Rehabilitation clinics and gait laboratories want people with a weak push-off to practise walking without a tether to a wall or trolley. They need a battery-powered ankle exoskeleton for both legs. It helps each foot push down and lift, and is worn with the wearer's own shoes. Therapists also need to see the torque actually given, the ankle angle and the forefoot load. With power off, the wearer must still be able to walk to a chair. The wearer must be able to cut drive power with one pull at the front of the waist. It is used indoors and on dry paths, by adults of medium build.

| Item | Target or limit |
|---|---|
| Volume | 100 sets a year |
| Torque at each ankle | 30 N m at push-off, 9 N m lasting |
| Ankle speed, unloaded | at least 200°/s |
| Assisted travel | at least 25° toes up, 40° toes down |
| Mechanical limit | never past 35° up or 60° down |
| Running time | 0.5 h at a mean 80 W, 24 V supply |
| Worn mass, complete | 2,510 g |
| Anything worn behind the waist, with its padding but not what wraps round the sides | 210 wide, 210 high, 90 mm deep |
| Lower-leg parts | at most 65 mm outside the inner sole's edge |
| Shoe, inside | 250 long; 95 wide at the ball, 75 at the heel |
| Calf girth | 330 to 410 mm |
| Angle reading | within 2° |
| Guarding | a 12 mm finger reaches no moving drive part |
| Surroundings | dry, 5 to 35 °C |
| Cost | parts about 3,000 dollars a set; tooling under 5,000 dollars in all |

# The design

**What 30 N m does to a leg**

The ankle torque needs two reactions. Under the ball of the foot, about 130 mm ahead of the ankle, it is 30 / 0.13 = 230 N. At a calf cuff 256 mm above the ankle it is 30 / 0.256 = 117 N. The cuff's force acts about 80 mm inward of a side upright, so it also twists the structure by some 9.5 N m. That twist, as much as the torque, sizes the ankle unit.

**Motors at the waist**

A 90 W, 22 mm brushless motor with its gearbox is 93 mm long and weighs about 250 g. On the ankle axis it breaks the 65 mm limit. Along the shin it needs a bevel stage and still swings that weight at every step. I put both motors in a waist pack and pull each ankle through two Bowden cables, one for each direction.

End to end, two gearmotors and their chain drives would be about 233 mm wide, over the 210 mm limit. They therefore lie across the pack one above the other, pointing opposite ways. Their axes are 27 mm apart, which leaves 3 mm between one gearbox and the other motor.

**Gearing, and why a chain comes first**

An 80 mm ankle pulley turns 30 N m into 750 N of cable pull. Winding cable straight on the gearbox would need a drum of perhaps 30 mm to spare the steel. The second ratio would then be only 2.7, and the ankle would get 17 N m. A quarter-inch chain bends round an eight-tooth sprocket of 16.6 mm pitch diameter, for a ratio of 4.82. Cables are swaged to the chain's ends.

- Gearbox output: 0.135 × 89 × 0.59 = 7.09 N m.
- Ankle peak: 7.09 × 4.82 × 0.9 = 30.8 N m; lasting, at 0.045 N m of motor torque, 10.3 N m.
- Unloaded speed: 16,900 × 6 / 89 / 4.82 = 236°/s.

The planetary head must be bought for 8 N m intermittent and 4.5 N m continuous. The chain pulls 7.09 / 0.0083 = 854 N. Hung on the gearbox's shaft, it would load the front bearing with more than that. The sprocket instead has its own bearing on each side, with 427 N on each, and the shaft enters by two flats and gives only torque. There is no brake or self-locking stage, so the drive can be turned backward.

**Keeping the pull out of the case**

Each drive sits in a nylon channel, the cartridge, with the sprocket bearings at one end and the sheath sockets at the other. The 854 N closes within it and stays out of the case. A washer at each ferrule spreads the load on the nylon.

**A pivot inside a 20 mm upright**

A closed 20 × 20 × 1 mm aluminium tube resists both bending and twist. At its lowest bolt hole it sees 22.7 N m on a net 397 mm³, or 57 MPa, even if the clevis spigot inside helps not at all. 6061-T6 yields at about 275 MPa, but the notch at the hole and fatigue over many steps are still to be worked out. Running it down to the ankle would leave 1.5 mm beside a 17 mm bearing seat. A solid 7075 clevis takes over there, with 4 mm of metal beside each seat, and the tube is bonded and bolted to its spigot.

The pulley turns inside the clevis, so cable pull is shared by two bearings: 375 N each. With the cuff's twist I estimate 710 N, against 840 N static. The pulley's rim has a gap so that it can enter the clevis, and a printed bridge closes it.

Aluminium brackets stand on ledges of the clevis and carry the sheath ends. Their hollow screws lie on tangents to the pulley, so the cable leaves them straight.

**Measuring between pulley and foot**

Motor current would include cable friction, so torque is read after the cables. A slotted 7075 beam joins pulley to footplate and carries strain gauges. Two dowels 52 mm apart bring the torque in at 580 N each. Two 8 mm registers 34 mm apart pass it on at 880 N each. Half of the 230 N under the ball adds 115 N to one of each pair. The screws clamp the joints.

Teeth on the pulley turn a small magnet over a Hall sensor. Backlash of 0.04 mm at 9 mm radius is 0.25°, and journal play adds about as much. A force film lies under the forefoot.

**Getting into the shoe**

The footplate is a 4 mm sole with an upright tab. A carbon laminate would be lighter, but left and right need moulds and hand lay-up. I mill it from extruded 7075 angle, pocket the underside to a 1.3 mm skin and stop it under the crease of the toes. A foam insole runs on to the toe.

The cuff is a 250° nylon band with ridges, a foam pad and a strap. A cam lever sets its height. The belt is foam on a windowed ABS stiffener.

**Stops, guards and the pull-stop**

Pads on the pulley land on horns of the clevis at 30° up and 50° down. At 27 mm radius that is 30.8 / 0.027 = 1,140 N. Printed covers guard the pulley, and a shell covers the pack. A cord runs from a pull key along the belt to a grip at the front buckle. Pulling it opens the supply to both drivers.

**Power and wiring**

Half an hour at 80 W needs 40 Wh. Six 2 Ah pouch cells give about 44 Wh. The shell in front of them may give when the wearer falls backward, so a 1 mm aluminium plate inside their cover is meant to keep switch and lamp from denting them. One board carries two drivers and the controller, with all plugs facing front. A 40 mm fan cools the drivers, and the pack is vented because dry use allows it. A thermistor on each motor shares the lead of its Hall sensors. The radio's film antenna is stuck under the hood's roof, 27 mm above the drives. One sensor cable follows each pair of sheaths and makes a slack loop at the heel.

**Processes for 100 sets**

There are 19 different nylon pieces to make. The tooling limit would leave 263 dollars for each mould, so they are printed in PA12 powder, and bearing seats are reamed. Most aluminium pieces are milled, the uprights sawn from tube, sprockets and tensioner screws turned, and cloth, foam and the battery plate cut flat. Gearmotors, bearings, chain, cable, driver modules and buckles are bought.

**Building and servicing**

Each gearmotor is built up on its block, the sprocket slides on last, and the unit is bolted into its cartridge. The left cartridge goes into the case first, then the right, which must come out first. The legs are built separately. Sheaths and cables are threaded, chain and pulley centred, and the crimps set. Board, battery and covers follow. Fluted knobs take up 8 mm of slack by hand.

**Check against the brief**

- Volume: no piece waits for a mould; whether the shop can make 100 sets a year is to be tested.
- Peak torque: 30.8 N m by calculation, only 3 % over; to be tested. Lasting torque: 10.3 N m for the drive, but I estimate the motor at about 140 °C against 130 °C in steady hard use: missed. From the thermistor and the current the controller must reckon each winding's heat and ease off at 120 °C, which isn't in the model yet and would save the motor but not the torque. A stronger fan must blow along both motors, and the air's way past the board has to be worked out; whether 9 N m then lasts is to be tested.
- Speed: met unloaded at 24 V, 236°/s. It falls at push-off, and drops below 200°/s once the battery is under about 20 V, so the cut-off must be set above that and the running time counted down to it.
- Travel and mechanical limit: met by the stops' position, 30° up and 50° down. Their 1,140 N is a steady push, though; the blow of a drive running into them has to be worked out.
- Running time: to be tested; 44 / 80 = 0.55 h by nominal capacity, which leaves little for discharge losses and ageing.
- Mass: missed. I estimate about 2,890 g; covers and aluminium in place of laminate are the price. I know no cheap way to shed 380 g, and the inner guard and stronger fan add more, so the buyer must say whether this weight may be worn.
- Waist unit: met, 186 × 188 × 78 mm with the padding behind it; the belt's wings reach further and wrap the waist.
- Lower leg: met, about 57 mm at the cuff's lever, from the insole's edge beside the ankle.
- Shoe: met inside, 246 long, 91 at the ball and 74 at the heel, where only 1 mm is to spare. It must be a low shoe, as the torque beam's lower edge lies outside it, about 57 mm above the footplate's underside.
- Calf: to be tested; the padded cuff is round at 358 mm and must draw in for 330 mm and spring open for 410 mm.
- Sensors: torque, angle and forefoot load are all read; angle play is about 0.5°, and the 2° is to be tested after zeroing. The therapist's display, which must show all three by radio, isn't drawn yet.
- Walking with power off: to be tested, once the drag at the foot is worked out, which turns each rotor 89 × 4.82 = 429 times as fast as the ankle. If it is too much, the drive needs a clutch.
- One-pull stop: the key cuts both drivers; the force to draw it out round the waist is to be tested.
- Guarding: missed on the inner side. The torque beam swings in the open, and a finger reaches the pulley's inner face through its window; the cable is out of reach. A printed inner guard must swing with the beam and cover both it and the window at every angle, fixed only on the pulley's side of the gauges so that no torque bypasses them; its room beside the ankle has to be worked out.
- Surroundings: dry use suits the vented pack; heat at 35 °C is to be tested with the stronger fan, and running time at 5 °C, where the cells give less.
- Cost: not costed. Printing without moulds, milled aluminium and bought drives serve it, but quotes must be added up against both limits.

Other weak spots: the gearbox rating needs the supplier's confirmation, the chain's 854 N is above the 640 N or so that makers usually allow for its size, so it needs a stronger chain or the maker's word for short peaks, the shell may give under a knock, and the radio's range past the wearer's body is to be tested. Drop tests with dummy cells must show whether 1 mm of plate is enough behind that shell.

The model that follows still lacks the inner guard, the stronger fan, the controller's heat limit and the therapist's display. These four, the chain's rating, the open sums and costing, the drop tests and the buyer's answer on the weight hold up its release.

design.py (build123d, millimetres) builds the pieces and their assembly, and ends with product, the parts list, where each made piece names the folder of its shop programs. Its other words: bodies: what moves as one, the first standing still; joins: how the copies of a body hold; joints: a tree, each at 0 in the pose drawn; loose: taken away before the rest moves; stops: copies that meet at the end of a range; couples: gears, screws, belts and cables; cables: drawn only; order: each copy with the way it comes from, and how far; show: about six seconds of the product at work; stands: false if it is held, hung or bolted down; yearly: how many are made in a year; spec: the ratings, loads, sizes and flows of such a product; drives: what moves each axis; tolerances: datums, sizes and fits that matter, by piece. Part 1 of 4:

FILE: design.py
"""Untethered cable-driven ankle exoskeleton: a waist pack with two gearmotors, Bowden cables and two ankle units."""

import math

from build123d import *


LEFT, RIGHT = -1, 1
SIDES = (LEFT, RIGHT)
WORD = {LEFT: "left", RIGHT: "right"}
LEG_X, LEG_Y = 63, {LEFT: -74.5, RIGHT: 29.5}
DROP = 866  # bottom of the pack to the ankle axis
POSE = {LEFT: 8, RIGHT: 5}  # degrees toes down
TOES_UP, TOES_DOWN = 30, 50  # 80 degrees between the stops
TRAVEL, MIDWAY = (TOES_DOWN + TOES_UP) / 2, (TOES_DOWN - TOES_UP) / 2  # the pulley swings alike both ways; the footplate's holes set its middle toes down
SWING = 60  # what the pulley alone clears, each way

# ---- Fasteners
CLEAR = {2: 2.4, 3: 3.4, 4: 4.5, 5: 5.5}
INSERT_LENGTH = {2: 4, 3: 4, 4: 6}
NUT = {3: (5.5, 2.4, 4), 4: (7, 3.2, 5), 5: (8, 4.7, 6.2)}  # lock nuts: across flats, hexagon, whole height
PLAIN_NUT = {8: (13, 4)}  # across flats, height
GAP, LEAD_IN = 0.3, 0.3  # between printed pieces; chamfer at the mouth of a fit
SQUEEZE = 0.6  # of a clamped sensor cable

# ---- Belt. Origin: middle of the pack's lower back edge. Corners are (x, z, radius).
BELT = [(78, -15, 70), (160, 44, 120), (233, 68, 30), (233, 139, 28), (170, 142, 150), (70, 161, 150)]
CLOTH, STIFFENER, PADDING, BINDING = 0.4, 0.8, 8, 8
BAND_X, BAND_W, WELT_X, WELT_W, WELT_END = (94, 171), 50, 124, 5, 31
BELT_SCREWS = [(x, z) for x in (-20, 20) for z in (58, 92)]
BELT_WINDOWS = [[(38, 0, 8), (70, 0, 8), (112, 28, 8), (112, 138, 8), (38, 147, 8)], [(122, 35, 6), (168, 62, 6), (168, 128, 6), (122, 136, 6)],
                [(178, 65, 6), (221, 79, 16), (221, 127, 16), (178, 128, 6)], *([(-28, low, 8), (28, low, 8), (28, high, 8), (-28, high, 8)] for low, high in ((0, 46), (104, 147)))]
VENT_D, VENT_PITCH = 20, 25
VENT_COLUMNS = [(0, 8, 2), (0, 116, 2), (25, 8, 2), (25, 116, 2), (50, 12, 6), (75, 12, 6), (100, 30, 5), (125, 49, 4), (150, 67, 3), (175, 72, 3), (200, 86, 2)]  # x, lowest z, count
WEBBING, WEBBING_T, STRAP_Z = 25, 1.2, 99
LOOP_X, LOOP_Z, LOOP_LENGTH, LOOP_FOLD, LOOP_RETURN = 185, 71, 55, 2, 12
STRAP_FOLD = {LEFT: (213, 2), RIGHT: (203, 7)}  # x, and how many thicknesses it then lies off the belt
STRAP_HANG = {LEFT: [(-209, 107), (-216, 40), (-218, -10), (-217, -72)], RIGHT: [(200, 108), (206, 68), (197, 35)]}
STRAP_TAIL = {LEFT: [(-217, -68), (-223, -25), (-235, 18)], RIGHT: [(170, 104), (148, 52), (149, -6), (162, -50)]}
BUCKLE_AT = {LEFT: (-216, -69, 20), RIGHT: (195, 36, 28)}  # x, z, lean
KEEPER_AT = (-218, -32, -14)

# ---- Pack. Same origin
PACK_W, PACK_H, PACK_D, FLANK_D = 152, 158, 68, 54
FLANK_X, PANEL_X, PANEL_TOP = 56, 38, 124
SHELL_T, CASE_T, FLOOR_T, RIM_D = 2, 2.5, 3, 6.7
CASE_H, FLOOR_X = 152, 48.5
CEILING = CASE_H - CASE_T
BACK_WINDOWS = [(19.5, 26, 31, 36), (25, 123, 44, 42), (0, 76, 22, 36), (26.5, 75, 19, 20), (64, 28, 13, 40), (64, 66, 13, 24), (64, 132, 13, 26)]  # x, z, width, height; the belt covers them
FLOOR_POCKET, FLOOR_RIB, SHELF_WINDOW, CEILING_WINDOW = (16, 38, 1.5), 3, (11, -16, 28, 19), (64, -31, 12, 27)  # under the battery, over it, and under the shell's shoulders
FENCE_D, FENCE_WINDOW = 16, (9, 36)  # beside the battery
POST_BORE, POST_TIP, FLANK_T, FLANK_RIM = 5, 10, 1.2, 5  # the long posts are hollow but for their tips; the shell is thin where the cartridges back it
HOOD_W, HOOD_TOP_W, HOOD_H, HOOD_Y = 74, 66, 21, (-56, -12)
FLAP_W, FLAP_H, FLAP_T, FLAP_Z, FLAP_SQUEEZE = 34, 16, 4, 162, 0.3
PULL_TAB, NAIL_RECESS, TETHER_X, TETHER_D = (6, 7), (11, 10, 7), -12, 1.5
JACK_Y, JACK_WALL = HOOD_Y[0] + FLAP_T + 2.5, 3
ANTENNA, ANTENNA_AT = (35, 8, 0.3), (0, -26)  # under the hood's roof, away from the drives
EAR_X, EAR_H = 93, 32
SHELL_SCREWS = [(-31, -60), (31, -60)]
ROCKER_AT, ROCKER_HOLE, ROCKER_SEAT_W = (11, -57.5), (19.2, 12.9), 27
LAMP_Z, LAMP_Y = 31, -57
STOP_AT, STOP_SIZE, STOP_PITCH = (-64, STRAP_Z), (18, 6.5, 16), 10  # on the left cartridge
KEY_L, KEY_W, KEY_T, KEY_GUIDE_L, KEY_GUIDE_T = 19, 14, 4.4, 15, 2  # the stop key beyond its switch, and its guide
STOP_CORD_D, STOP_GRIP, STOP_GRIP_AT = 2, (14, 20), (-204, 10, -92)  # the cord's grip hangs behind the buckle
BATTERY, BATTERY_PAD_T, BATTERY_PLATE_T, BATTERY_PLAY = (78, 44, 45), 2, 1, 0.8  # six pouch cells of 2 Ah under their board: 290 Wh a litre
BATTERY_Z, BATTERY_FRONT = FLOOR_T + BATTERY[2] / 2, -CASE_T - BATTERY[1]
BAY_X, BAY_TOP = BATTERY[0] / 2 + BATTERY_PLAY, BATTERY_Z + BATTERY[2] / 2 + BATTERY_PLAY
CONNECTOR, CONNECTOR_AT = (10.2, 21, 5.2), (-12, -24, BAY_TOP + 2)  # XT30 pair, on the shelf
BATTERY_COVER_Y, BATTERY_POSTS, BATTERY_TAB_X, COVER_T = BATTERY_FRONT - 0.7 * BATTERY_PAD_T - BATTERY_PLATE_T, [(-33, 53.5), (33, 53.5)], 32, 1.8
BOARD, BOARD_R, BOARD_Z, BOARD_Y = (96, 88, 1.6), 3, 105, -37
BOARD_HOLES = [(x, y) for y in (-40, 40) for x in (-43, 43)]
BOARD_FACE = BOARD_Y - BOARD[2]
COVER_Y, COVER_STRIP_Y, COVER_BOTTOM, COVER_SEAT_Y = -61.3, -50, 61, -49.6
FAN, FAN_T, FAN_PITCH, FAN_Z = 40, 10, 32, 101  # 40 mm fan, 32 mm hole square
FAN_HOLES = [(x * FAN_PITCH / 2, FAN_Z + z * FAN_PITCH / 2) for x in (-1, 1) for z in (-1, 1)]
DRIVER, DRIVER_X, DRIVER_ROW = (37.5, 53.3), 19.3, 24.13
CONTROLLER, CONTROLLER_ROW, POWER_ROW_Y, PLUG_X = (61, 18), 7.62, -35.5, 43
DRIVER_AT, CONTROLLER_AT = [(s * DRIVER_X, -3.4) for s in SIDES], (0, 34)  # on the board, as are the plugs
# All plugs face the front. The leads are laid forward over the battery's shelf, the board goes in above them, and then they are plugged.
PLUGS = {"battery": (-8.4, POWER_ROW_Y), "stop": (8.4, POWER_ROW_Y), "left motor": (20, POWER_ROW_Y), "right motor": (-20, POWER_ROW_Y),
         "left Hall": (PLUG_X, -28), "right Hall": (-PLUG_X, -28), "left leg": (-PLUG_X, 8.5), "right leg": (PLUG_X, 8.5),
         "fan": (PLUG_X, -17.5), "lamp": (-PLUG_X, -17.5), "charger": (34, 38)}
POWER_PLUGS = {"battery": 2, "stop": 2, "left motor": 3, "right motor": 3}  # ways
PLUG_TURN = {name: 180 if name in POWER_PLUGS else 90 for name in PLUGS}
POWER_PITCH, POWER_PLUG_H, SIGNAL_PLUG_H = 3.96, 16.5, 8  # JST VH and PH
LEAD_GAP_X, LEAD_GAP_TOP = 27, 76  # left open in both covers for the leads

CHAIN_X, CARTRIDGE_W, CARTRIDGE_H, PLATE_T = 62, 40, 149, 4
CARTRIDGE_Y = -CASE_T - CARTRIDGE_W / 2
DRIVE_SHIFT = 1.5  # the drive lies behind the cartridge's middle, so that the gearbox clears the board's pins
DRIVE_Y, MOTOR_Z = CARTRIDGE_Y + DRIVE_SHIFT, {LEFT: 131, RIGHT: 104}
OUTER_X, BEARING_X, SLIDE_X, SLIDE_Z, SLIDE_W = -11.5, -4.5, -9.5, 88, 26
WEB_WINDOW_D, WEB_WINDOW_Z = 20, {LEFT: 102, RIGHT: 133}  # under the sliding cover, away from the tip bearing
OUTLET_H, OUTLET_X, SOCKET_Z = 12, 9, 4
WALL_X = 11  # the side walls reach as far inward of the chain as outward, so that its pull does not bow them
TIE_BOLT, LUG_X, LUG_Z, LUG_Y = (9.3, 55), 16, (28, 76), -5.5
RELIEF_Z, RELIEF_PITCH, RELIEF_T = 7.8, 22, 4
MOTOR_D, MOTOR_L, GEARBOX_D, GEARBOX_L, GEARBOX_RATIO, MOTOR_RPM = 22, 49, 26, 44, 89, 16900
MOTOR_TORQUE = {"rated": 0.045, "peak": 0.135}  # N m, at 3.4 A, and at 10 A for the 0.2 s of a push-off
GEARBOX_EFFICIENCY, CABLE_EFFICIENCY = 0.59, 0.9
GEARBOX_X, GEARBOX_ROOM, PILOT_D, PILOT_L, PILOT_PLAY = 12, 1, 15, 2, 0.01  # face of the 26 mm gearbox, with M2 holes on 23 mm
FACE_CIRCLE, FACE_ANGLES = 23, (-45, 0, 45)
MOTOR_SENSOR_X, MOTOR_SENSOR_W, MOTOR_SENSOR_T = (75, 81), 4, 1.2  # on the motor's barrel
BLOCK_X, BLOCK_L, BLOCK_BOLT_X, BLOCK_BOLT_Z = (4.5, GEARBOX_X), 32, 8.5, 12.5
BLOCK_H, BLOCK_PLAY, BLOCK_CHAMFER = CARTRIDGE_W / 2 - PLATE_T, 0.1, 0.5
PITCH, BUSH_D, TEETH, SPROCKET_D, SPROCKET_T, SEAT_R = 6.35, 3.3, 8, 18, 2.8, 1.7  # ANSI 25 chain
SHAFT_D, SHAFT_FLATS, SHAFT_PLAY = 6, 4.5, 0.04  # the shaft's two flats drive the sprocket, which slides on
SPROCKET_HUB_D, SPROCKET_HUB_L, HUB_COLLAR_D, HUB_COLLAR_X = 9, 19, 10.5, (3.4, 4.4)  # the chain's plates run between the collars
CHAIN_R = PITCH / 2 / math.sin(math.pi / TEETH)
HEEL, TOE = 1, -1  # the two strands: the heel's pulls the toes down
RUN = {HEEL: 7 * PITCH, TOE: 6 * PITCH}
EYE = [(6.4, 2.95, 4.2), (0, -13, 1.1)]  # the cable's middle line round its thimble, from the last bush
EYE_END, SWAGE_L, THIMBLE_W = 11.1, 8, 2.8
BEARING_D, BEARING_W, FLANGE_D, FLANGE_T = TIP_BEARING = 17, 5, 19, 1.1  # flanged bearing F689ZZ
BLOCK_BEARING = BEARING_D, BEARING_W  # bearing 689ZZ
SEAT_D, SEAT_BORE, SEAT_T = 8, 2.7, 0.8

# ---- Bowden cables
CABLE_D, SHEATH_D, LINER_D, FERRULE_D, FERRULE_L, SENSOR_CABLE_D = 1.6, 5, 2.2, 6, 12, 3.5
TIES = [(765, 63, 0.08), (685, 66, 0.3), (435, 70, 0.97)]  # height over the ankle, x, share of the way to the leg's y
PAIR = 2.55  # half the distance of the tied sheaths

# ---- Ankle unit. Origin on the ankle axis, in the middle of the upright; +y is toward the wearer's leg.
TUBE, TUBE_T, TUBE_R, UPRIGHT, PLUG_T = 20, 1, 1, 296, 2
SHOULDER_Z, SPIGOT_Z, SPIGOT_BORE, SPIGOT_FLOOR_Z, BOND = 54, 90, 16, 48, 0.15  # the tube stands on the clevis, bonded and bolted to its spigot
EYE_R, FORK_W, FORK_TOP, WINDOW_W, WINDOW_Z = 12.5, 11, 25, 8.5, (27, 44.5)
LEDGE_X, LEDGE_H, CLEVIS_BLEND = 13, 5, 4
HORN_Z, HORN_R, HORN_ANGLES = (11, 34), (23, 31.5), (7, 14)  # its face and its back, before the pad that lands on it
LEAD_SLOT_W, LEAD_SLOT_Y, LEAD_SLOT_Z, LEAD_TURN_Z = 2, 8.6, 45, 141  # the angle sensor's lead lies in an open slot
PULLEY_D, RIM_R, RIM_W, GROOVE_W = 80, (35.5, 42.5), 6.5, 2.5
SPOKE_R, SPOKE_ANGLE, SPOKE_T, NAVE_R, YOKE_Z, ANCHOR_Z = 5.5, 12, 9.6, 15.5, -17, -32
PIVOT_D, SHOULDER_L = 6, 25  # ISO 7379 shoulder bolt
# Flanged bearing F606ZZ, 840 N static. At 30 N m each takes 710 N, from the cable and from the twist of the cuff beside the upright.
PIVOT_SEAT_D, PIVOT_BEARING_W, PIVOT_FLANGE_D, PIVOT_FLANGE_T = PIVOT_BEARING = 17, 6, 19, 1.2
BEARING_Y = TUBE / 2 + 0.1 + PIVOT_FLANGE_T  # the flanges stay 0.1 off the clevis
HUB_Y, HUB_END_D = BEARING_Y - PIVOT_BEARING_W, 9  # the nut clamps the hub between the inner rings
LAP_ANGLES, LAP_Y, LAP_SCREW_R, LAP_BOSS_D = (25, 43), -GROOVE_W / 2, 35, 8
BOLT_R, BOLT_ANGLES, PAD_W = 27, (94, 118), 8.4
DOWEL_D, DOWEL_L, DOWEL_DEPTH, DOWEL_PLAY = 3, 10, 7, 0.02  # the dowels carry the torque: tight in the pulley, sliding in the transducer
CRIMP_ANGLE, CRIMP_D, CRIMP_L = 7, 4.8, 5
MODULE, PULLEY_TEETH, GEAR_TEETH, SECTOR_TEETH, BACKLASH = 1, 18, 14, 7, 0.04
SECTOR_W, GEAR_W, ROOT_R = 3, 3.6, 0.55
SENSOR_Z = MODULE * (PULLEY_TEETH + GEAR_TEETH) / 2
JOURNAL_D, JOURNAL_PLAY, JOURNAL_Y, MAGNET, MAGNET_PLAY = 6, 0.04, 4.8, (4, 2), 0.1  # the magnet is diametric
HUB_D, HUB_FIT, HUB_FLANGE, HUB_FACE_Y = 9, 0.03, (11, 0.8), GEAR_W / 2 + 0.3
# The chip lies on the magnet's axis and reads the way its field points, all round: any clocking will do, and the zero is stored.
HALL_D, HALL_Y, HALL_LEAD_D = 7, 6.2, 1.2
TRANSDUCER_Y, TRANSDUCER_T, BEAM_T, WING_T, WING_X, BEAM_X = 12, 10, 9.5, 6, 13, 10.5
TRANSDUCER = [(5, -43, 4), (8.5, -41.5, 3), (12, -43, 4), (22, -43, 4.9), (22, -33, 4.9), (BEAM_X, -32, 5), (BEAM_X, -9, 4.2),
              (19, -9, 4.2), (20, -17.5, 3), (27, -17.5, 4.5), (32.5, 3, 5), (13, 4, 6), (7, 10, 6)]
NUT_BORE, BEAM_SLOT, FOOT_BOSS_D = 13, (8, -12.5, -30), 9.6
FOOT_BOLTS = [(x, -38) for x in (-17, 0, 17)]
REGISTER_D, REGISTER_H, REGISTER_PLAY = 8, 2, 0.05  # registers on the outer two bosses enter the footplate and carry the torque, 1 kN each
HOUSING_SCREWS, HOUSING_X, HOUSING_Y, HOUSING_TOP, PORT_Z, CORD_Y = [(-18, -1.5), (18, -1.5)], 17, 21, 44, 16.5, 17
LID_Y, LID_Z, NECK_X, CLAMP_X, LEAD_GROOVE_X, PORT = 19.5, 12.3, 7.5, 12, 9.5, (5, 6)
GAUGE_Z, GAUGE_LEAD_X = -20, 6
CLAMP_Z, CLAMP_SCREWS = 33, [(x, z) for x in (-5, 5) for z in (35.8, 41.2)]
SHEATH_X, BRACKET_W, BRACKET_BASE_X, CHANNEL_W = 18.5, 13, 12.5, 9.4
BRACKET = [(LEDGE_X, SHOULDER_Z), (25, 71, 6), (25, 82, 5), (34, 93, 3)]  # its outer edge, from the ledge up
BRACKET_RIB, BRACKET_HEAD_Z, BRACKET_BOLTS = 7, 92, (62, 85)
TENSIONER_LEAN = 10  # each tensioner lies on a tangent of the pulley; its heights count from where that touches
TENSIONER_Z, KNOB_Z, KNOB_D, KNOB_BORE = (80, 101, 111), (100, 112), 12.6, 8.4  # each screw takes up 8 mm
SEAT_Z, SEAT_X, SADDLE_T, SADDLE_LIP = 97, (-12, 5.5), 1.5, 3  # the bracket's top, and the detent's saddle on it
FLUTES, FLUTE_R, FLUTE_DEPTH, DETENT = 8, 1.6, 0.7, (6, 1.3)
TENSIONER_HEAD = KNOB_BORE + 0.08
FERRULE_Z = TENSIONER_Z[2] - 7
COVER_R, COVER_TOP_X, COVER_TOP_Z, COVER_HALF, COVER_NOTCH, COVER_SLIT_Z = 46.5, 30.5, 86, 9.5, (15.5, 57), 49
ANKLE_COVER_T, COVER_BLEND = 1.2, 3.5
DOUBLER_T, DOUBLER_R = 2.4, 15  # the inner cover's arms stand free, so its wall is thicker round their screws
RIB_D, RIB_W, RIB_Y, BOSS_D, BOSS_Y = 39, 26, -13.5, 18, -15.5
COVER_SCREWS, COVER_NUBS = [(-21.5, 75), (21.5, 75)], [(-41.2, 28), (41.2, 28)]
CLIP_Z, CLIP_H, CLIP_X, CLIP_EYE_X = 158, 16, 13, 9
CUFF_Z, CUFF_H, CUFF_R, CUFF_T, CUFF_ARC, CUFF_PAD_T = 256, 50, 61, 2.5, 250, 4  # for calves of 320 to 420 mm
CUFF_RIDGE_H, CUFF_RIDGE_R, CUFF_RIDGE_SHIFT = 4, 70, 7.5  # the two ridges stand out 14 at the root and 2 at the ends
CUFF_ROOT_T, CUFF_SEAT_X, CUFF_SEAT_Y, CUFF_SEAT_H, CUFF_BLEND = 6, 24, 14.5, 16.5, 45
CUFF_SCREWS = [(x, z) for x in (-19, 19) for z in (-14, 14)]
CUFF_Y, CUFF_HEAD_Y = CUFF_SEAT_Y + CUFF_ROOT_T + CUFF_R, CUFF_SEAT_Y + 6
CUFF_STRAP_W, CUFF_STRAP_ANGLE, STRAP_END = 38, 112, 314  # degrees from the upright; on a calf of 360 mm the strap laps the hook tape by 89
COLLAR_Z, COLLAR_T, COLLAR_PLAY, LEVER_Y, LEVER_X = (7, 22), 3.4, 0.2, -18.5, 7
LEVER_Z = sum(COLLAR_Z) / 2

# ---- Footplate of the left leg, toes toward -x. Corners are (x, y, radius).
SOLE_Z, SOLE_T, TAB_T, INSOLE_T = -103, 4, 4, 3
TAB_Y, SOLE_TOP = TRANSDUCER_Y + TRANSDUCER_T, SOLE_Z + SOLE_T
CREASE_Z, FACET_IN, ROOT_FILLET, HEEL_FILLET = -85, 5, 7, 5  # below its crease the tab leans in under the heel; radii inside and outside
TAB = [(42, SOLE_TOP), (32, SOLE_TOP + 4, 10), (25, -35, 7), (-32, -25, 7), (-38, SOLE_TOP + 11, 20), (-106, SOLE_TOP)]
FRONT_X, HEEL_X, BALL_Y, HEEL_Y, TOE_ANGLE, TOE_BEND_R = -150, 52, (27, 118), (33, 95), 8, 37  # the plate ends under the crease of the toes
TAPER_X, FRONT_T, SKIN_T = -96, 1, 1.3  # its underside rises from there to a thin front edge
INNER_EDGE = [(HEEL_X, HEEL_Y[1] - 1, 28), (-10, HEEL_Y[1] + 1, 150), (-55, 106, 150), (-115, BALL_Y[1], 100)]
PLATE = [(FRONT_X, BALL_Y[0], 14), (-104, BALL_Y[0], 100), (-60, TAB_Y - 1, 0), (34, TAB_Y - 1, 0), (HEEL_X, HEEL_Y[0] + 10, 28), *INNER_EDGE, (FRONT_X, BALL_Y[1], 14)]
SOLE_POCKETS = [[(-130, 74, 12), (-130, 115, 6), (-113, 115, 40), (-55, 103, 60), (-10, 93, 60), (8, 92, 6), (8, 42, 8), (-14, 42, 14), (-50, 61, 30), (-100, 61, 40)],
                [(12, 38, 8), (12, 91.5, 6), (49, 90.5, 24), (49, 46, 20), (42, 38, 6)]]  # between the ridges underneath
SOLE = [(FRONT_X, BALL_Y[0], 0), (-112, BALL_Y[0], 60), (-88, HEEL_Y[0], 60), (HEEL_X, HEEL_Y[0], 28), *INNER_EDGE, (FRONT_X, BALL_Y[1], 0)]  # 62 wide at the heel, 73 at the arch, 91 at the ball
TOE_CAP = [(0, BALL_Y[1], 0), (-39, BALL_Y[1], 36), (-39, 50, 26), (-10, BALL_Y[0], 24), (0, BALL_Y[0], 0)]  # x from the bend's end
FILM, FILM_AT, FILM_T, FILM_TAIL, FILM_ANGLE = 52, (-118, 83), 0.3, 50, 12

PIVOT_Z = -FRONT_X * math.sin(math.radians(POSE[LEFT])) - (SOLE_TOP - FRONT_T) * math.cos(math.radians(POSE[LEFT]))

# ======================================================================== Helpers
CUT = Mode.SUBTRACT
STANDING = (Align.CENTER, Align.CENTER, Align.MIN)
UP, DOWN, FRONT, BACK, PLUS_X, MINUS_X = (0, 0, 1), (0, 0, -1), (0, -1, 0), (0, 1, 0), (1, 0, 0), (-1, 0, 0)


def at_y(y):
    """Sketch plane with x across and z up; a positive extrusion goes toward -y."""
    return Plane.XZ.offset(-y)


def facing(at, way):
    """A place whose z points the given way."""
    return Location(Plane(at, x_dir=BACK if abs(Vector(way).X) > 0.9 else Vector(way).cross(Vector(PLUS_X)).cross(Vector(way)), z_dir=way))


def polar(radius, angle):
    """(x, z) at an angle from straight up."""
    return radius * math.sin(math.radians(angle)), radius * math.cos(math.radians(angle))


def both_sides(half):
    return half + [(-p[0], *p[1:]) for p in reversed(half) if p[0]]


def rounded(corners):
    """The face inside corners (x, y) or (x, y, radius)."""
    points, arcs = [Vector(c[0], c[1]) for c in corners], []
    for k, corner in enumerate(corners):
        here, radius = points[k], corner[2] if len(corner) > 2 else 0
        a, b = (points[k - 1] - here).normalized(), (points[(k + 1) % len(points)] - here).normalized()
        half = math.radians(a.get_angle(b)) / 2
        reach = radius / math.tan(half)
        arcs.append((here + a * reach, here + (a + b).normalized() * (radius / math.sin(half) - radius), here + b * reach) if radius else (here,))
    edges = []
    for arc, following in zip(arcs, arcs[1:] + arcs[:1]):
        edges += [Edge.make_three_point_arc(*arc)] if len(arc) == 3 else []
        edges.append(Edge.make_line(arc[-1], following[0]))
    face = Face(Wire(edges))
    return face if face.normal_at().Z > 0 else -face


def slot(height, width):
    """An upright slot with round ends."""
    with BuildSketch() as sketch:
        SlotOverall(height, width, rotation=90)
    return sketch.sketch


def wedge(start, end):
    """A sector of the x-z sketch between two angles from straight up."""
    return rounded([(0, 0), *(polar(200, start + (end - start) * k / 4) for k in range(5))])


def block(xs, ys, zs, mode=Mode.ADD):
    """A box between two x, two y and two z, as a feature of the part being built."""
    with Locations(tuple(sum(v) / 2 for v in (xs, ys, zs))):
        Box(*(abs(v[1] - v[0]) for v in (xs, ys, zs)), mode=mode)


def boss(at, way, d, length, mode=Mode.ADD):
    with Locations(facing(at, way)):
        Cylinder(d / 2, length, align=STANDING, mode=mode)


def hole(at, way, d, depth):
    boss(at, way, d, depth, CUT)


def lead_in(at, way, d):
    with Locations(facing(at, way)):
        Cone(d / 2 + LEAD_IN, d / 2, LEAD_IN, align=STANDING, mode=CUT)


def insert_hole(at, way, size, depth=None):
    hole(at, way, size + 1, depth or INSERT_LENGTH[size] + 2)


def countersink(at, way, size, depth):
    """Clearance hole with the cone of an ISO 10642 head."""
    hole(at, way, CLEAR[size], depth)
    with Locations(facing(at, way)):
        Cone(1.12 * size, size / 2, 0.62 * size, align=STANDING, mode=CUT)


def turned(profile):
    """A solid of revolution about z from (radius, z) corners."""
    with BuildPart() as part:
        with BuildSketch(Plane.XZ):
            add(rounded(profile))
        revolve(axis=Axis.Z)
    return part.part


def gear_outline(teeth, count=None, base_corner=None):
    """Involute teeth of 20 degrees, one pointing up. With a count: only so many, with round roots, on a base that runs down to a corner each side."""
    pitch, step = MODULE * teeth / 2, 360 / teeth
    base, root, tip = pitch * math.cos(math.radians(20)), pitch - 1.25 * MODULE, pitch + MODULE
    involute = lambda r: math.tan(math.acos(base / r)) - math.acos(base / r)
    half = lambda r: math.degrees((math.pi * MODULE - BACKLASH) / 4 / pitch + involute(pitch) - involute(r))
    foot, middles, edges = root + ROOT_R * bool(count), [step * (k - (count or teeth) // 2) for k in range(count or teeth)], []
    for mid in middles:
        for s in (-1, 1):
            edges.append(Edge.make_line(polar(foot, mid + s * half(base)), polar(base, mid + s * half(base))))
            edges.append(Edge.make_three_point_arc(*(polar(r, mid + s * half(r)) for r in (base, pitch, tip))))
        edges.append(Edge.make_line(polar(tip, mid - half(tip)), polar(tip, mid + half(tip))))
        if count and mid == middles[-1]:
            corners = both_sides([polar(foot, mid + half(base)), base_corner])
            edges += map(Edge.make_line, corners, corners[1:])
        else:
            edges.append(Edge.make_three_point_arc(polar(foot, mid + half(base)), polar(root, mid + step / 2), polar(foot, mid + step - half(base))))
    return Face(Wire(edges))


def smooth(stations):
    """Edges through (point, direction) stations."""
    pairs = [(Vector(p), Vector(d).normalized()) for p, d in stations]
    return [Edge.make_line(p, q) if a == b == (q - p).normalized() else Edge.make_bezier(p, p + a * (q - p).length / 3, q - b * (q - p).length / 3, q)
            for (p, a), (q, b) in zip(pairs, pairs[1:])]


def cord(path, d, bore=0):
    """A round cord or hose along a wire."""
    start = Plane(path @ 0, z_dir=path % 0)
    return Solid.sweep(Face(Wire.make_circle(d / 2, start), [Wire.make_circle(bore / 2, start)] if bore else []), path)


# ======================================================================== Belt
def belt_layer(thickness, screw_hole, openings=()):
    with BuildPart() as part:
        with BuildSketch():
            add(rounded(both_sides(BELT)))
            with Locations(*BELT_SCREWS):
                Circle(screw_hole / 2, mode=CUT)
            for opening in openings:
                add([opening, opening.mirror(Plane.YZ)], mode=CUT)
        extrude(amount=thickness)
    return part.part


def make_belt_facing():
    return belt_layer(CLOTH, CLEAR[4])


def make_belt_stiffener():  # its windows let it wrap the waist and breathe
    return belt_layer(STIFFENER, CLEAR[4], map(rounded, BELT_WINDOWS))


def make_belt_pad():
    return belt_layer(PADDING, 12, [Pos(x, z + k * VENT_PITCH) * Face(Wire.make_circle(VENT_D / 2)) for x, z, count in VENT_COLUMNS for k in range(count)])


def make_belt_lining():
    return belt_layer(CLOTH, 12)


def make_belt_band():
    """Sewn across each wing under the strap, with a welt over the seam below it."""
    (start, end), low, high, left, right = BAND_X, STRAP_Z - BAND_W / 2, STRAP_Z + BAND_W / 2, WELT_X - WELT_W / 2, WELT_X + WELT_W / 2
    with BuildPart() as part:
        with BuildSketch():
            add(rounded([(start, low, 1), (left, low, 1), (left, WELT_END, 1), (right, WELT_END, 1), (right, low, 1), (end, low, 1), (end, high, 1), (start, high, 1)]))
        extrude(amount=CLOTH)
    return part.part


def make_belt_binding():
    """Tape folded round the edge of the four layers; it is left open behind the pack."""
    edge, thickness = rounded(both_sides(BELT)), 2 * CLOTH + STIFFENER + PADDING
    with BuildPart() as part:
        with BuildSketch(at_y(-CLOTH)):
            add(Face(edge.outer_wire().offset_2d(CLOTH)))
            add(Face(edge.outer_wire().offset_2d(-BINDING)), mode=CUT)
        extrude(amount=-thickness - 2 * CLOTH)
        with BuildSketch(at_y(0)):
            add(edge)
        extrude(amount=-thickness, mode=CUT)
        block((-PACK_W / 2 - 0.5, PACK_W / 2 + 0.5), (-CLOTH, 0), (PACK_H / 2, 2 * PACK_H), CUT)
    return part.part


def make_belt_loop():
    """Webbing folded under at both ends; z = 0 at the middle of the lower fold."""
    depth = 2 * (LOOP_FOLD + WEBBING_T)
    with BuildPart() as part:
        with BuildSketch(Plane.YZ):
            with Locations((-depth / 2, LOOP_LENGTH / 2)):
                SlotCenterToCenter(LOOP_LENGTH, depth, rotation=90)
                SlotCenterToCenter(LOOP_LENGTH, 2 * LOOP_FOLD, rotation=90, mode=CUT)
            with Locations((0, LOOP_LENGTH / 2)):
                Rectangle(depth, LOOP_LENGTH - 2 * LOOP_RETURN, mode=CUT)
        extrude(amount=WEBBING / 2, both=True)
    return part.part


def ribbon(points):
    """Webbing that hangs through the points."""
    line = Edge.make_spline([Vector(p) for p in points])
    sides = [[line @ (k / 8) + (line % (k / 8)).cross(Vector(UP)) * s * WEBBING / 2 for k in range(9)] for s in (-1, 1)]
    return Face(Wire([*map(Edge.make_spline, sides), *(Edge.make_line(sides[0][k], sides[1][k]) for k in (0, -1))]))


def waist_strap(side):
    """From the pack's ear through the belt loop, then folded down to the buckle, with its loose tail."""
    (fold, lift), run = STRAP_FOLD[side], (STRAP_Z - WEBBING / 2, STRAP_Z + WEBBING / 2)
    with BuildPart() as part:
        block((side * (PACK_W / 2 + 1), side * fold), (-WEBBING_T, 0), run)
        block((side * (fold - WEBBING_T), side * fold), (0.5 - lift * WEBBING_T, 0), run)
        for layer, points in ((lift, STRAP_HANG[side]), (3 if side == LEFT else 2, STRAP_TAIL[side])):
            with BuildSketch(at_y(-layer * WEBBING_T)):
                add(ribbon(points))
            extrude(amount=-WEBBING_T - 0.1)
    return part.part


def make_left_waist_strap():
    return waist_strap(LEFT)


def make_right_waist_strap():
    return waist_strap(RIGHT)


def make_ladder_lock():
    """For 25 mm webbing; its top bar lies along x."""
    with BuildPart() as part:
        with BuildSketch(Plane.XZ):
            add(rounded(both_sides([(15.5, -28, 7), (15.5, 1.8, 1)])))
            with Locations((0, -4.5), (0, -12), (0, -18.5)):
                Rectangle(WEBBING + 1, 4.5, mode=CUT)
            Rectangle(WEBBING + 1, 5, mode=CUT)
        extrude(amount=LOOP_FOLD, both=True)
        boss((-WEBBING / 2 - 1, 0, 0), PLUS_X, 2 * LOOP_FOLD - 0.6, WEBBING + 2)
    return part.part


def buckle_body(length):
    """The webbing end of a side-release buckle, hanging from z = 0."""
    with BuildSketch(Plane.XZ) as sketch:
        add(rounded(both_sides([(18, -length, 2), (19, 5, 4)])))
        with Locations((0, -15)):
            Rectangle(WEBBING + 2, 3.5, mode=CUT)
    return sketch.sketch


def make_buckle_socket():
    with BuildPart() as part:
        extrude(buckle_body(78), amount=4.5, both=True)
        block((-20, 20), (-1.3, 1.3), (-11, 6), CUT)
        block((-15, 15), (-2.8, 2.8), (-79, -34), CUT)
        for s in (-1, 1):
            hole((s * 24, -5, -60), BACK, 20, 10)
            block((-19, 19), (s * 3.5, s * 5), (-28, -25), CUT)
        hole((0, -5, -62), BACK, 13, 10)
    return part.part


def make_buckle_plug():
    with BuildPart() as part:
        extrude(buckle_body(24), amount=4.5, both=True)
        block((-20, 20), (-1.3, 1.3), (-11, 6), CUT)
        with BuildSketch(Plane.XZ):
            for s in (-1, 1):
                add(rounded([(s * 11, -23), (s * 14.5, -23), (s * 14.5, -38), (s * 18, -39), (s * 14, -52, 1), (s * 10, -52, 1)]))
            with Locations((0, -37)):
                Rectangle(9, 28)
        extrude(amount=2.5, both=True)
    return part.part


def make_strap_keeper():
    with BuildPart() as part:
        with BuildSketch():
            RectangleRounded(42, 4 * WEBBING_T, 2)
            Rectangle(42 - 2 * WEBBING_T, 2 * WEBBING_T, mode=CUT)
        extrude(amount=10, both=True)
    return part.part


# ======================================================================== Pack
def pack_plan(inset, back):
    """The shell's plan: two flanks and a raised panel between sloping facets."""
    lean = inset * math.tan(math.atan2(PACK_D - FLANK_D, FLANK_X - PANEL_X) / 2)
    return rounded(both_sides([(PANEL_X - lean, inset - PACK_D, 12 - inset), (FLANK_X - lean, inset - FLANK_D, 8 + inset),
                               (PACK_W / 2 - inset, inset - FLANK_D, 6 - inset), (PACK_W / 2 - inset, back)]))


def make_case():
    half, inner = PACK_W / 2, PACK_W / 2 - SHELL_T - GAP
    with BuildPart() as part:
        # Back wall with its rim, floor and ceiling
        block((-half, half), (-RIM_D, 0), (0, CASE_H))
        block((-inner, inner), (-RIM_D, -CASE_T), (0, CEILING), CUT)
        with BuildSketch(at_y(0)):
            for x, z, width, height in BACK_WINDOWS:
                with Locations((-x, z), (x, z)):
                    RectangleRounded(width, height, 5)
        extrude(amount=CASE_T, mode=CUT)
        with BuildSketch():
            add(pack_plan(SHELL_T + GAP, 0))
            Rectangle(2 * FLOOR_X, 4 * PACK_D, mode=Mode.INTERSECT)
        extrude(amount=FLOOR_T)
        with BuildSketch(Plane.XY.offset(FLOOR_T)):
            with Locations((0, BATTERY_FRONT + BATTERY[1] / 2)), GridLocations(FLOOR_POCKET[0] + FLOOR_RIB, 0, 4, 1):
                RectangleRounded(*FLOOR_POCKET[:2], 3)
        extrude(amount=-FLOOR_POCKET[2], mode=CUT)
        with BuildSketch(Plane.XY.offset(CEILING)):
            add(rounded(both_sides([(PANEL_X, COVER_Y, 3), (PANEL_X, COVER_STRIP_Y), (inner, COVER_STRIP_Y, 4), (inner, 0)])))
        extrude(amount=CASE_T)
        with BuildSketch(Plane.XY.offset(CEILING)):  # air outlets over the motors
            with Locations(*((s * 47, -15.5) for s in SIDES)), GridLocations(0, 10, 1, 2):
                RectangleRounded(16, 8, 2)
            with Locations(*((s * CEILING_WINDOW[0], CEILING_WINDOW[1]) for s in SIDES)):
                RectangleRounded(*CEILING_WINDOW[2:], 3)
        extrude(amount=CASE_T, mode=CUT)
        # Hood with the charging socket
        with BuildSketch(at_y(HOOD_Y[1])):
            add(rounded(both_sides([(HOOD_W / 2, CASE_H), (HOOD_TOP_W / 2 + 1, CASE_H + 7, 6), (HOOD_TOP_W / 2, CASE_H + HOOD_H, 2)])))
        extrude(amount=HOOD_Y[1] - HOOD_Y[0])
        block((-HOOD_TOP_W / 2 + 2, HOOD_TOP_W / 2 - 2), (JACK_Y + JACK_WALL, HOOD_Y[1] - 2), (CEILING, CASE_H + HOOD_H - 2), CUT)
        block((2 - HOOD_TOP_W / 2, -FLAP_W / 2 - 2), (HOOD_Y[0] + 2, HOOD_Y[1] - 2), (CASE_H, CASE_H + HOOD_H - 2), CUT)
        with BuildSketch(at_y(HOOD_Y[1])):  # air outlets toward the wearer
            with Locations((0, FLAP_Z)), GridLocations(12.5, 0, 5, 1):
                RectangleRounded(10.5, 15, 2)
        extrude(amount=2, mode=CUT)
        with BuildSketch(Plane.YZ):  # and to both sides
            with Locations((HOOD_Y[1] - 17, FLAP_Z)), GridLocations(10, 0, 3, 1):
                RectangleRounded(8, 15, 2)
        extrude(amount=HOOD_W, both=True, mode=CUT)
        with BuildSketch(at_y(HOOD_Y[0])):
            with Locations((0, FLAP_Z)):
                RectangleRounded(FLAP_W, FLAP_H, 1.5)
        extrude(amount=-FLAP_T, mode=CUT)
        with BuildSketch(at_y(HOOD_Y[0])):
            with Locations((FLAP_W / 2 + NAIL_RECESS[0] / 2 - 2, FLAP_Z)):
                RectangleRounded(*NAIL_RECESS[:2], 2)
        extrude(amount=-NAIL_RECESS[2], mode=CUT)
        hole((TETHER_X, HOOD_Y[0], FLAP_Z), BACK, 2 * TETHER_D, TUBE)
        hole((0, HOOD_Y[0], FLAP_Z), BACK, 12, JACK_Y - HOOD_Y[0])
        hole((0, JACK_Y, FLAP_Z), BACK, 8.3, JACK_WALL)
        block((-21, 21), (COVER_Y + COVER_T - GAP, COVER_Y + 2 * COVER_T + GAP), (CEILING, CASE_H), CUT)  # takes the board cover's tongue
        for s in SIDES:
            block((s * 61, s * 71), (-RIM_D - 7, -RIM_D - SHELL_T - 2 * GAP), (CASE_H, CASE_H + 3.4))  # the shell hangs on this hook
            with BuildSketch(at_y(0)):
                add(rounded([(s * x, STRAP_Z + z * EAR_H / 2, r) for x, z, r in ((half, -1, 0), (EAR_X, -1, 2), (EAR_X - 2, 1, 2), (half, 1, 0))]))
            extrude(amount=RIM_D)
            block((s * half, s * EAR_X), (-WEBBING_T - 2.5, 0), (STRAP_Z - WEBBING / 2 - 0.5, STRAP_Z + WEBBING / 2 + 0.5), CUT)
            # Battery fence, slot for its cover, room for the cartridge bolts' tips, and seats of the lugs
            block((s * BAY_X, s * (BAY_X + COVER_T)), (-FENCE_D, 0), (0, BAY_TOP))
            with BuildSketch(Plane.YZ.offset(s * BAY_X)):
                with Locations((-FENCE_D / 2, BATTERY_Z)):
                    RectangleRounded(*FENCE_WINDOW, 3)
            extrude(amount=s * COVER_T, mode=CUT)
            block((s * BATTERY_TAB_X - 4 - GAP, s * BATTERY_TAB_X + 4 + GAP), (BATTERY_COVER_Y + GAP, BATTERY_COVER_Y - COVER_T - GAP), (0, FLOOR_T), CUT)
            for x, z in cartridge_bolts(s):
                hole((s * (CHAIN_X - x), -CASE_T, z), BACK, 5, 1)
            for z in LUG_Z:
                boss((s * (CHAIN_X - LUG_X), 0, z), FRONT, 9, -LUG_Y)
                insert_hole((s * (CHAIN_X - LUG_X), LUG_Y, z), BACK, 3)
        block((-BAY_X - COVER_T, BAY_X + COVER_T), (-30, 0), (BAY_TOP, CONNECTOR_AT[2]))
        with BuildSketch(Plane.XY.offset(BAY_TOP)):
            with Locations(SHELF_WINDOW[:2]):
                RectangleRounded(*SHELF_WINDOW[2:], 3)
        extrude(amount=CONNECTOR_AT[2] - BAY_TOP, mode=CUT)
        for x, z in BATTERY_POSTS:
            boss((x, 0, z), FRONT, 9, -BATTERY_COVER_Y)
            hole((x, 0, z), FRONT, POST_BORE, -BATTERY_COVER_Y - POST_TIP)
            insert_hole((x, BATTERY_COVER_Y, z), BACK, 3, 7)
        for x, y in BOARD_HOLES:
            if y < 0:
                boss((x, 0, BOARD_Z + y), FRONT, 8, -BOARD_Y)
                hole((x, 0, BOARD_Z + y), FRONT, POST_BORE, -BOARD_Y - POST_TIP)
            else:
                block((x - 4, x + 4), (BOARD_Y, BOARD_Y + 10), (BOARD_Z + y - 4.2, CEILING))
                hole((x - 4, DRIVE_Y, MOTOR_Z[LEFT]), PLUS_X, GEARBOX_D + 2 * GEARBOX_ROOM, 8)
            insert_hole((x, BOARD_Y, BOARD_Z + y), BACK, 3)
        for x, z in BELT_SCREWS:
            boss((x, 0, z), FRONT, 10, INSERT_LENGTH[4] + 1)
            insert_hole((x, 0, z), FRONT, 4)
        # Floor: notch for the power switch's seat, shell screws, air outlets
        with BuildSketch():
            with Locations((ROCKER_AT[0], BATTERY_COVER_Y + GAP)):
                Rectangle(ROCKER_SEAT_W + 2 * GAP, PACK_D, align=(Align.CENTER, Align.MAX))
            with Locations(*SHELL_SCREWS):
                Circle(CLEAR[3] / 2)
            with Locations((0, -26)), GridLocations(2 * FLOOR_X, 0, 2, 1):
                RectangleRounded(13, 34, 2)
        extrude(amount=FLOOR_T, mode=CUT)
    return part.part


def flank_relief():
    """What the shell's flanks are thinned by, inside their rims and clear of the stop key's guide."""
    inner, edge, top = PANEL_X + FLANK_RIM, FLANK_X + FLANK_RIM, PANEL_TOP - FLANK_RIM
    with BuildPart() as part:
        with BuildSketch():
            add(pack_plan(FLANK_T, -RIM_D - FLANK_RIM))
        extrude(amount=CASE_H)
        with BuildSketch(Plane.XZ):
            add(rounded([(inner, 4 * FLANK_RIM), (edge, FLANK_RIM), (PACK_W, FLANK_RIM), (PACK_W, CEILING), (edge, CEILING), (edge, top, 2 * FLANK_RIM), (inner, top)]))
            mirror(about=Plane.YZ)
        extrude(amount=PACK_D, mode=Mode.INTERSECT)
        hole((-PACK_W / 2, STOP_Y, STOP_AT[1]), PLUS_X, KEY_W + 4 * FLANK_RIM, 2 * FLANK_RIM)
    return part.part

def make_outer_shell():
    """Hangs on the case's hooks and is drawn down by two screws from below."""
    half, back = PACK_W / 2, -RIM_D - GAP
    with BuildPart() as part:
        with BuildSketch():
            add(pack_plan(0, back))
        extrude(amount=PACK_H)
        with BuildSketch(Plane.XZ):
            add(rounded(both_sides([(half + 1, -1), (half + 1, PACK_H - 5), (half - 3, PACK_H, 3), (FLANK_X + 2, PACK_H, 3), (FLANK_X, CASE_H, 3), (FLANK_X, PANEL_TOP, 5)])))
        extrude(amount=PACK_D + 1, mode=Mode.INTERSECT)
        add(flank_relief(), mode=CUT)
        with BuildSketch(Plane.YZ.offset(SHELL_T - half)):  # guide of the stop key, in front of the ear: it takes the cord's pull round the waist
            with Locations((STOP_Y, STOP_AT[1])):
                RectangleRounded(KEY_T + 2 * (GAP + KEY_GUIDE_T), KEY_W + 2 * (GAP + KEY_GUIDE_T), KEY_GUIDE_T)
        extrude(amount=-SHELL_T - KEY_GUIDE_L)
        with BuildSketch(Plane.YZ.offset(-half)):
            with Locations((STOP_Y, STOP_AT[1])):
                Rectangle(KEY_T + 2 * GAP, KEY_W + 2 * GAP)
        extrude(amount=-KEY_GUIDE_L, mode=CUT)
        with BuildSketch():
            add(pack_plan(SHELL_T, 0))
        extrude(amount=CASE_H + GAP, mode=CUT)
        for s in SIDES:
            block((s * (FLANK_X + 3.5), s * (half - 4)), (SHELL_T + 2 - FLANK_D, back - SHELL_T), (CASE_H, PACK_H - SHELL_T), CUT)
            with BuildSketch():
                add(pack_plan(SHELL_T / 2, CARTRIDGE_Y - CARTRIDGE_W / 2 - 0.5))
                with Locations((s * (FLOOR_X + 0.5 + half), 0)):
                    Rectangle(PACK_W, 4 * PACK_D, mode=Mode.INTERSECT)
            extrude(amount=SHELL_T)
        for x, y in SHELL_SCREWS:
            with BuildSketch(Plane.XY.offset(FLOOR_T)):
                add(rounded([(x - 5.5, 1 - PACK_D), (x + 5.5, 1 - PACK_D), (x + 5.5, y + 4.5, 4), (x - 5.5, y + 4.5, 4)]))
            extrude(amount=8)
            insert_hole((x, y, FLOOR_T), UP, 3, 8)
        with Locations(facing((0, -PACK_D, LAMP_Z), BACK)):
            Cone(4.5, 2.75, SHELL_T - 0.8, align=STANDING, mode=CUT)
        hole((0, -PACK_D, LAMP_Z), BACK, 5.5, SHELL_T)
        hole((-half, STOP_Y, STOP_AT[1]), PLUS_X, 6, SHELL_T)
    return part.part


STOP_Y = CARTRIDGE_Y - CARTRIDGE_W / 2 - STOP_SIZE[1] / 2
STOP_SCREWS = [(STOP_AT[0], STOP_AT[1] + s * STOP_PITCH / 2) for s in (-1, 1)]


def make_board_cover():
    """Carries the fan, in a duct that is open only to the slot above the shell's panel."""
    skirt, edge, step = CARTRIDGE_Y - CARTRIDGE_W / 2 - 3 - GAP, FLANK_X - 2, PANEL_TOP - 1
    with BuildPart() as part:
        for t, strip, mode in ((0, FLANK_X - GAP, Mode.ADD), (COVER_T, edge - COVER_T, CUT)):
            with BuildSketch(Plane.XY.offset(COVER_BOTTOM)):
                add(rounded(both_sides([(PANEL_X - t / 3, COVER_Y + t, 3), (edge - t, COVER_STRIP_Y + t / 2), (edge - t, skirt + t)])))
            extrude(amount=step - t - COVER_BOTTOM, mode=mode)
            with BuildSketch(Plane.XY.offset(step - t)):
                add(rounded(both_sides([(PANEL_X - t, COVER_Y + t, 3 - t), (PANEL_X - t, COVER_STRIP_Y + t), (strip, COVER_STRIP_Y + t), (strip, skirt + t)])))
            extrude(amount=CEILING - GAP - step + t, mode=mode)
        block((-LEAD_GAP_X, LEAD_GAP_X), (COVER_Y, COVER_STRIP_Y), (COVER_BOTTOM, LEAD_GAP_TOP), CUT)
        block((-20.5, 20.5), (COVER_Y + COVER_T, COVER_Y + 2 * COVER_T), (CEILING - 6, CEILING + 2))
        for x, y in BOARD_HOLES[:2]:
            boss((x, BOARD_FACE, BOARD_Z + y), FRONT, 7.4, BOARD_FACE - COVER_SEAT_Y)
            with BuildSketch(at_y(COVER_SEAT_Y + 2)):
                with Locations((x, BOARD_Z + y)):
                    Circle(5)
            extrude(amount=7)
            hole((x, COVER_SEAT_Y, BOARD_Z + y), FRONT, 6.6, 15)
            hole((x, COVER_SEAT_Y, BOARD_Z + y), BACK, CLEAR[3], 15)
        for t, mode in ((COVER_T, Mode.ADD), (0, CUT)):
            block((-FAN / 2 - 3 - t, FAN / 2 + 3 + t), (COVER_Y, SHELL_T + 0.5 - PACK_D), (FAN_Z - FAN / 2 - 3 - t, step), mode)
        with BuildSketch(at_y(COVER_Y)):
            with Locations((0, FAN_Z)):
                Circle(FAN / 2 - 1.5)
                Circle(FAN / 4, mode=CUT)
                for angle in (0, 90):
                    Rectangle(FAN, 2, rotation=angle, mode=CUT)
            with Locations(*FAN_HOLES):
                Circle(CLEAR[3] / 2)
        extrude(amount=-COVER_T, mode=CUT)
    return part.part


def make_battery_cover():
    """Slotted door on two tabs and two screws; it takes the lamp and the power switch out of the battery's way. Hidden by the shell."""
    top, front, seat = BATTERY_POSTS[0][1] + 4.5, SHELL_T + GAP - PACK_D, [ROCKER_AT[0] + s * ROCKER_SEAT_W / 2 for s in (-1, 1)]
    with BuildPart() as part:
        with BuildSketch(at_y(BATTERY_COVER_Y)):
            ear = [(BATTERY_POSTS[1][0] + 4, top, 3), (LEAD_GAP_X + 1, top, 3), (LEAD_GAP_X, BAY_TOP, 2)]
            add(rounded(both_sides([(BATTERY[0] / 2 + 2, FLOOR_T + GAP), (BATTERY[0] / 2 + 2, BAY_TOP, 4), *ear])))
            with Locations((-BATTERY_TAB_X, FLOOR_T), (BATTERY_TAB_X, FLOOR_T)):
                Rectangle(8, 5)
            with Locations((0, BATTERY_Z + 2)), GridLocations(42, 7.5, 2, 5):
                SlotOverall(27, 3.5, mode=CUT)
            with Locations(*BATTERY_POSTS):
                Circle(CLEAR[3] / 2, mode=CUT)
        extrude(amount=COVER_T)
        with BuildSketch(Plane.YZ.offset(seat[0])):
            add(rounded([(BATTERY_COVER_Y, 0), (BATTERY_COVER_Y, 14), (BATTERY_COVER_Y - COVER_T, 14), (front, FLOOR_T), (front, 0)]))
        extrude(amount=ROCKER_SEAT_W)
        block((seat[0] + 2, seat[1] - 2), (front, BATTERY_COVER_Y - COVER_T), (FLOOR_T, 14), CUT)
        with BuildSketch():
            with Locations(ROCKER_AT):
                Rectangle(*ROCKER_HOLE)
        extrude(amount=FLOOR_T, mode=CUT)
        boss((0, BATTERY_COVER_Y, LAMP_Z), FRONT, 8, BATTERY_COVER_Y - LAMP_Y)
        hole((0, LAMP_Y, LAMP_Z), BACK, 3.8, 7)
        block((-1.2, 1.2), (LAMP_Y + 3, LAMP_Y + 7), (LAMP_Z, LAMP_Z + 5), CUT)
    return part.part


def make_battery_plate():
    """Shields the pouch cells in a fall. It stays below the cover's posts, so that the cover can be lifted out."""
    with BuildPart() as part:
        with BuildSketch():
            RectangleRounded(BATTERY[0] - 3, BATTERY[2] - 5, 3)
        extrude(amount=BATTERY_PLATE_T)
    return part.part


def make_battery_pad():  # the battery squeezes it by 30 per cent
    with BuildPart() as part:
        with BuildSketch():
            RectangleRounded(12, BATTERY[2] - 6, 2)
        extrude(amount=BATTERY_PAD_T)
    return part.part


def make_socket_cover():
    """Rubber plug, squeezed across its height. Its tab overhangs a recess for the nail, and a cord keeps it."""
    with BuildPart() as part:
        with BuildSketch():
            end, edge, (length, width) = FLAP_W / 2 - 1, (FLAP_H + FLAP_SQUEEZE) / 2, PULL_TAB
            half = [(-end, edge, 1.6), (end, edge, 1.6), (end, width / 2, 1), (end + length, width / 2, 2)]
            add(rounded(half + [(x, -y, r) for x, y, r in reversed(half)]))
            with Locations((TETHER_X, 0)):
                Circle(TETHER_D, mode=CUT)
        extrude(amount=FLAP_T)
    return part.part


def make_main_board():
    with BuildPart() as part:
        with BuildSketch():
            RectangleRounded(*BOARD[:2], BOARD_R)
            with Locations(*BOARD_HOLES):
                Circle(1.6, mode=CUT)
            for name, ways in POWER_PLUGS.items():
                with Locations(PLUGS[name]), GridLocations(POWER_PITCH, 0, ways, 1):
                    Circle(0.85, mode=CUT)
        extrude(amount=BOARD[2])
    return part.part


def module(size, headers, chips):
    """A plug-in board on header strips, with its chips as (x, y, length, width, height)."""
    with BuildPart() as part:
        for x, y, length, width in headers:
            block((x - length / 2, x + length / 2), (y - width / 2, y + width / 2), (0, 2.5))
        block((-size[0] / 2, size[0] / 2), (-size[1] / 2, size[1] / 2), (2.5, 4.1))
        for x, y, length, width, height in chips:
            block((x - length / 2, x + length / 2), (y - width / 2, y + width / 2), (4.1, 4.1 + height))
    return part.part


def make_motor_driver():
    switches = [(x, y, 6, 5, 1.2) for x in (-10, 0, 10) for y in (-15, -8)]
    return module(DRIVER, [(0, s * DRIVER_ROW, 36, 2.5) for s in (-1, 1)], switches + [(5, 11, 12, 12, 1.5), (-10, 8, 7, 7, 4.5), (-10, 17, 5, 4, 2)])


def make_controller():
    return module(CONTROLLER, [(0, s * CONTROLLER_ROW, CONTROLLER[0], 2.5) for s in (-1, 1)], [(2, 0, 12, 12, 1.2), (-27.5, 0, 6, 7.5, 2.6), (23, 0, 14, 12, 1.6)])


def plug(ways, pitch, width, height):
    """A keyed header with its plug in."""
    half = (ways - 1) * pitch / 2 + 1.95
    with BuildPart() as part:
        block((-half, half), (-width / 2, width / 2), (0, 0.7 * height))
        block((0.5 - half, half - 0.5), (0.5 - width / 2, width / 2 - 1), (0, height))
        block((-1, 1), (0, width / 2), (0, 0.9 * height))
    return part.part


def power_plug(ways):
    return plug(ways, POWER_PITCH, 8.5, POWER_PLUG_H)


def signal_plug(ways):
    return plug(ways, 2, 4.5, SIGNAL_PLUG_H)


def make_battery():
    with BuildPart() as part:
        Box(*BATTERY)
        fillet(part.edges(), 3)
    return part.part


def make_battery_connector():
    with BuildPart() as part:
        with BuildSketch(Plane.XZ):
            RectangleRounded(CONNECTOR[0], CONNECTOR[2], 1.2, align=(Align.CENTER, Align.MIN))
        extrude(amount=CONNECTOR[1] / 2, both=True)
    return part.part


def make_fan():
    with BuildPart() as part:
        with BuildSketch():
            RectangleRounded(FAN, FAN, 3)
            Circle(FAN / 2 - 1, mode=CUT)
            with GridLocations(FAN_PITCH, FAN_PITCH, 2, 2):
                Circle(CLEAR[3] / 2, mode=CUT)
        extrude(amount=FAN_T)
        Cylinder(FAN / 4, FAN_T - 1, align=STANDING)
        for angle in (45, 135):
            Box(FAN, 2, 1.2, rotation=(0, 0, angle), align=STANDING)
        with PolarLocations(13.5, 7), Locations(Location((0, 0, 5.2), (35, 0, 0))):
            Box(8.5, 8, 0.8)
    return part.part


def make_stop_switch():
    """Closed while its key is in; x along the key, z out of its seat."""
    with BuildPart() as part:
        Box(STOP_SIZE[0], STOP_SIZE[2], STOP_SIZE[1], align=STANDING)
        with GridLocations(0, STOP_PITCH, 1, 2):
            Hole(1.1, STOP_SIZE[1])
        hole((-STOP_SIZE[0] / 2, 0, STOP_SIZE[1] / 2), PLUS_X, 4, 12)
        with Locations((4, -STOP_SIZE[2] / 2 - 2, STOP_SIZE[1] / 2)), GridLocations(6, 0, 2, 1):
            Box(3, 4, 0.8)
    return part.part


def make_stop_key():
    """The cord enters its end and is knotted in the slot."""
    with BuildPart() as part:
        boss((12, 0, 0), MINUS_X, 4, 17)
        with BuildSketch():
            add(rounded([(-4, -KEY_W / 2, 2), (-4, KEY_W / 2, 2), (-KEY_L, KEY_W / 2, 4), (-KEY_L, -KEY_W / 2, 4)]))
            with Locations((6 - KEY_L, 0)):
                SlotOverall(8, 4, rotation=90, mode=CUT)
        extrude(amount=KEY_T / 2, both=True)
        hole((-KEY_L, 0, 0), PLUS_X, STOP_CORD_D + GAP, 6)
    return part.part


def make_stop_grip():
    """Bell on the stop cord's end, over its knot."""
    (d, length), bore = STOP_GRIP, (STOP_CORD_D + GAP) / 2
    return turned([(bore, 0), (3, 0, 1), (d / 2, -length, 0.5), (d / 2 - 1.5, -length), (2.2, -5), (bore, -5)])


def make_power_switch():
    with BuildPart() as part:
        block((-9.5, 9.5), (-6.35, 6.35), (-11, 0))
        block((-3.9, 3.9), (-2.4, 2.4), (-17.1, -11))
        block((-10.5, 10.5), (-7.5, 7.5), (0, 2))
        with BuildSketch(Plane.XZ):
            Polygon((-8.3, 2), (8.3, 2), (8.3, 5.1), (-8.3, 3), align=None)
        extrude(amount=5, both=True)
    return part.part


def make_charging_socket():
    return turned([(0, -13), (3.25, -13), (3.25, -8), (4, -8), (4, 0), (5, 0), (5, 2), (2.75, 2), (2.75, -7), (0, -7)])


def make_antenna():
    with BuildPart() as part:
        Box(*ANTENNA, align=STANDING)
    return part.part


def make_status_lamp():
    with BuildPart() as part:
        add(turned([(0, 0), (2.9, 0), (2.9, 1), (2.5, 1), (2.5, 8.6, 2.4), (0, 8.6)]))
        block((-1.5, 1.5), (-0.25, 0.25), (-4, 0))
    return part.part


def cartridge_bolts(side):
    return [(BLOCK_BOLT_X, MOTOR_Z[side] + s * BLOCK_BOLT_Z) for s in (-1, 1)] + [TIE_BOLT]


def dovetail(play):
    return rounded([(OUTER_X, s * (SLIDE_W / 2 - 1.2 - play)) for s in (1, -1)] + [(SLIDE_X - play, s * (SLIDE_W / 2 - play)) for s in (-1, 1)])
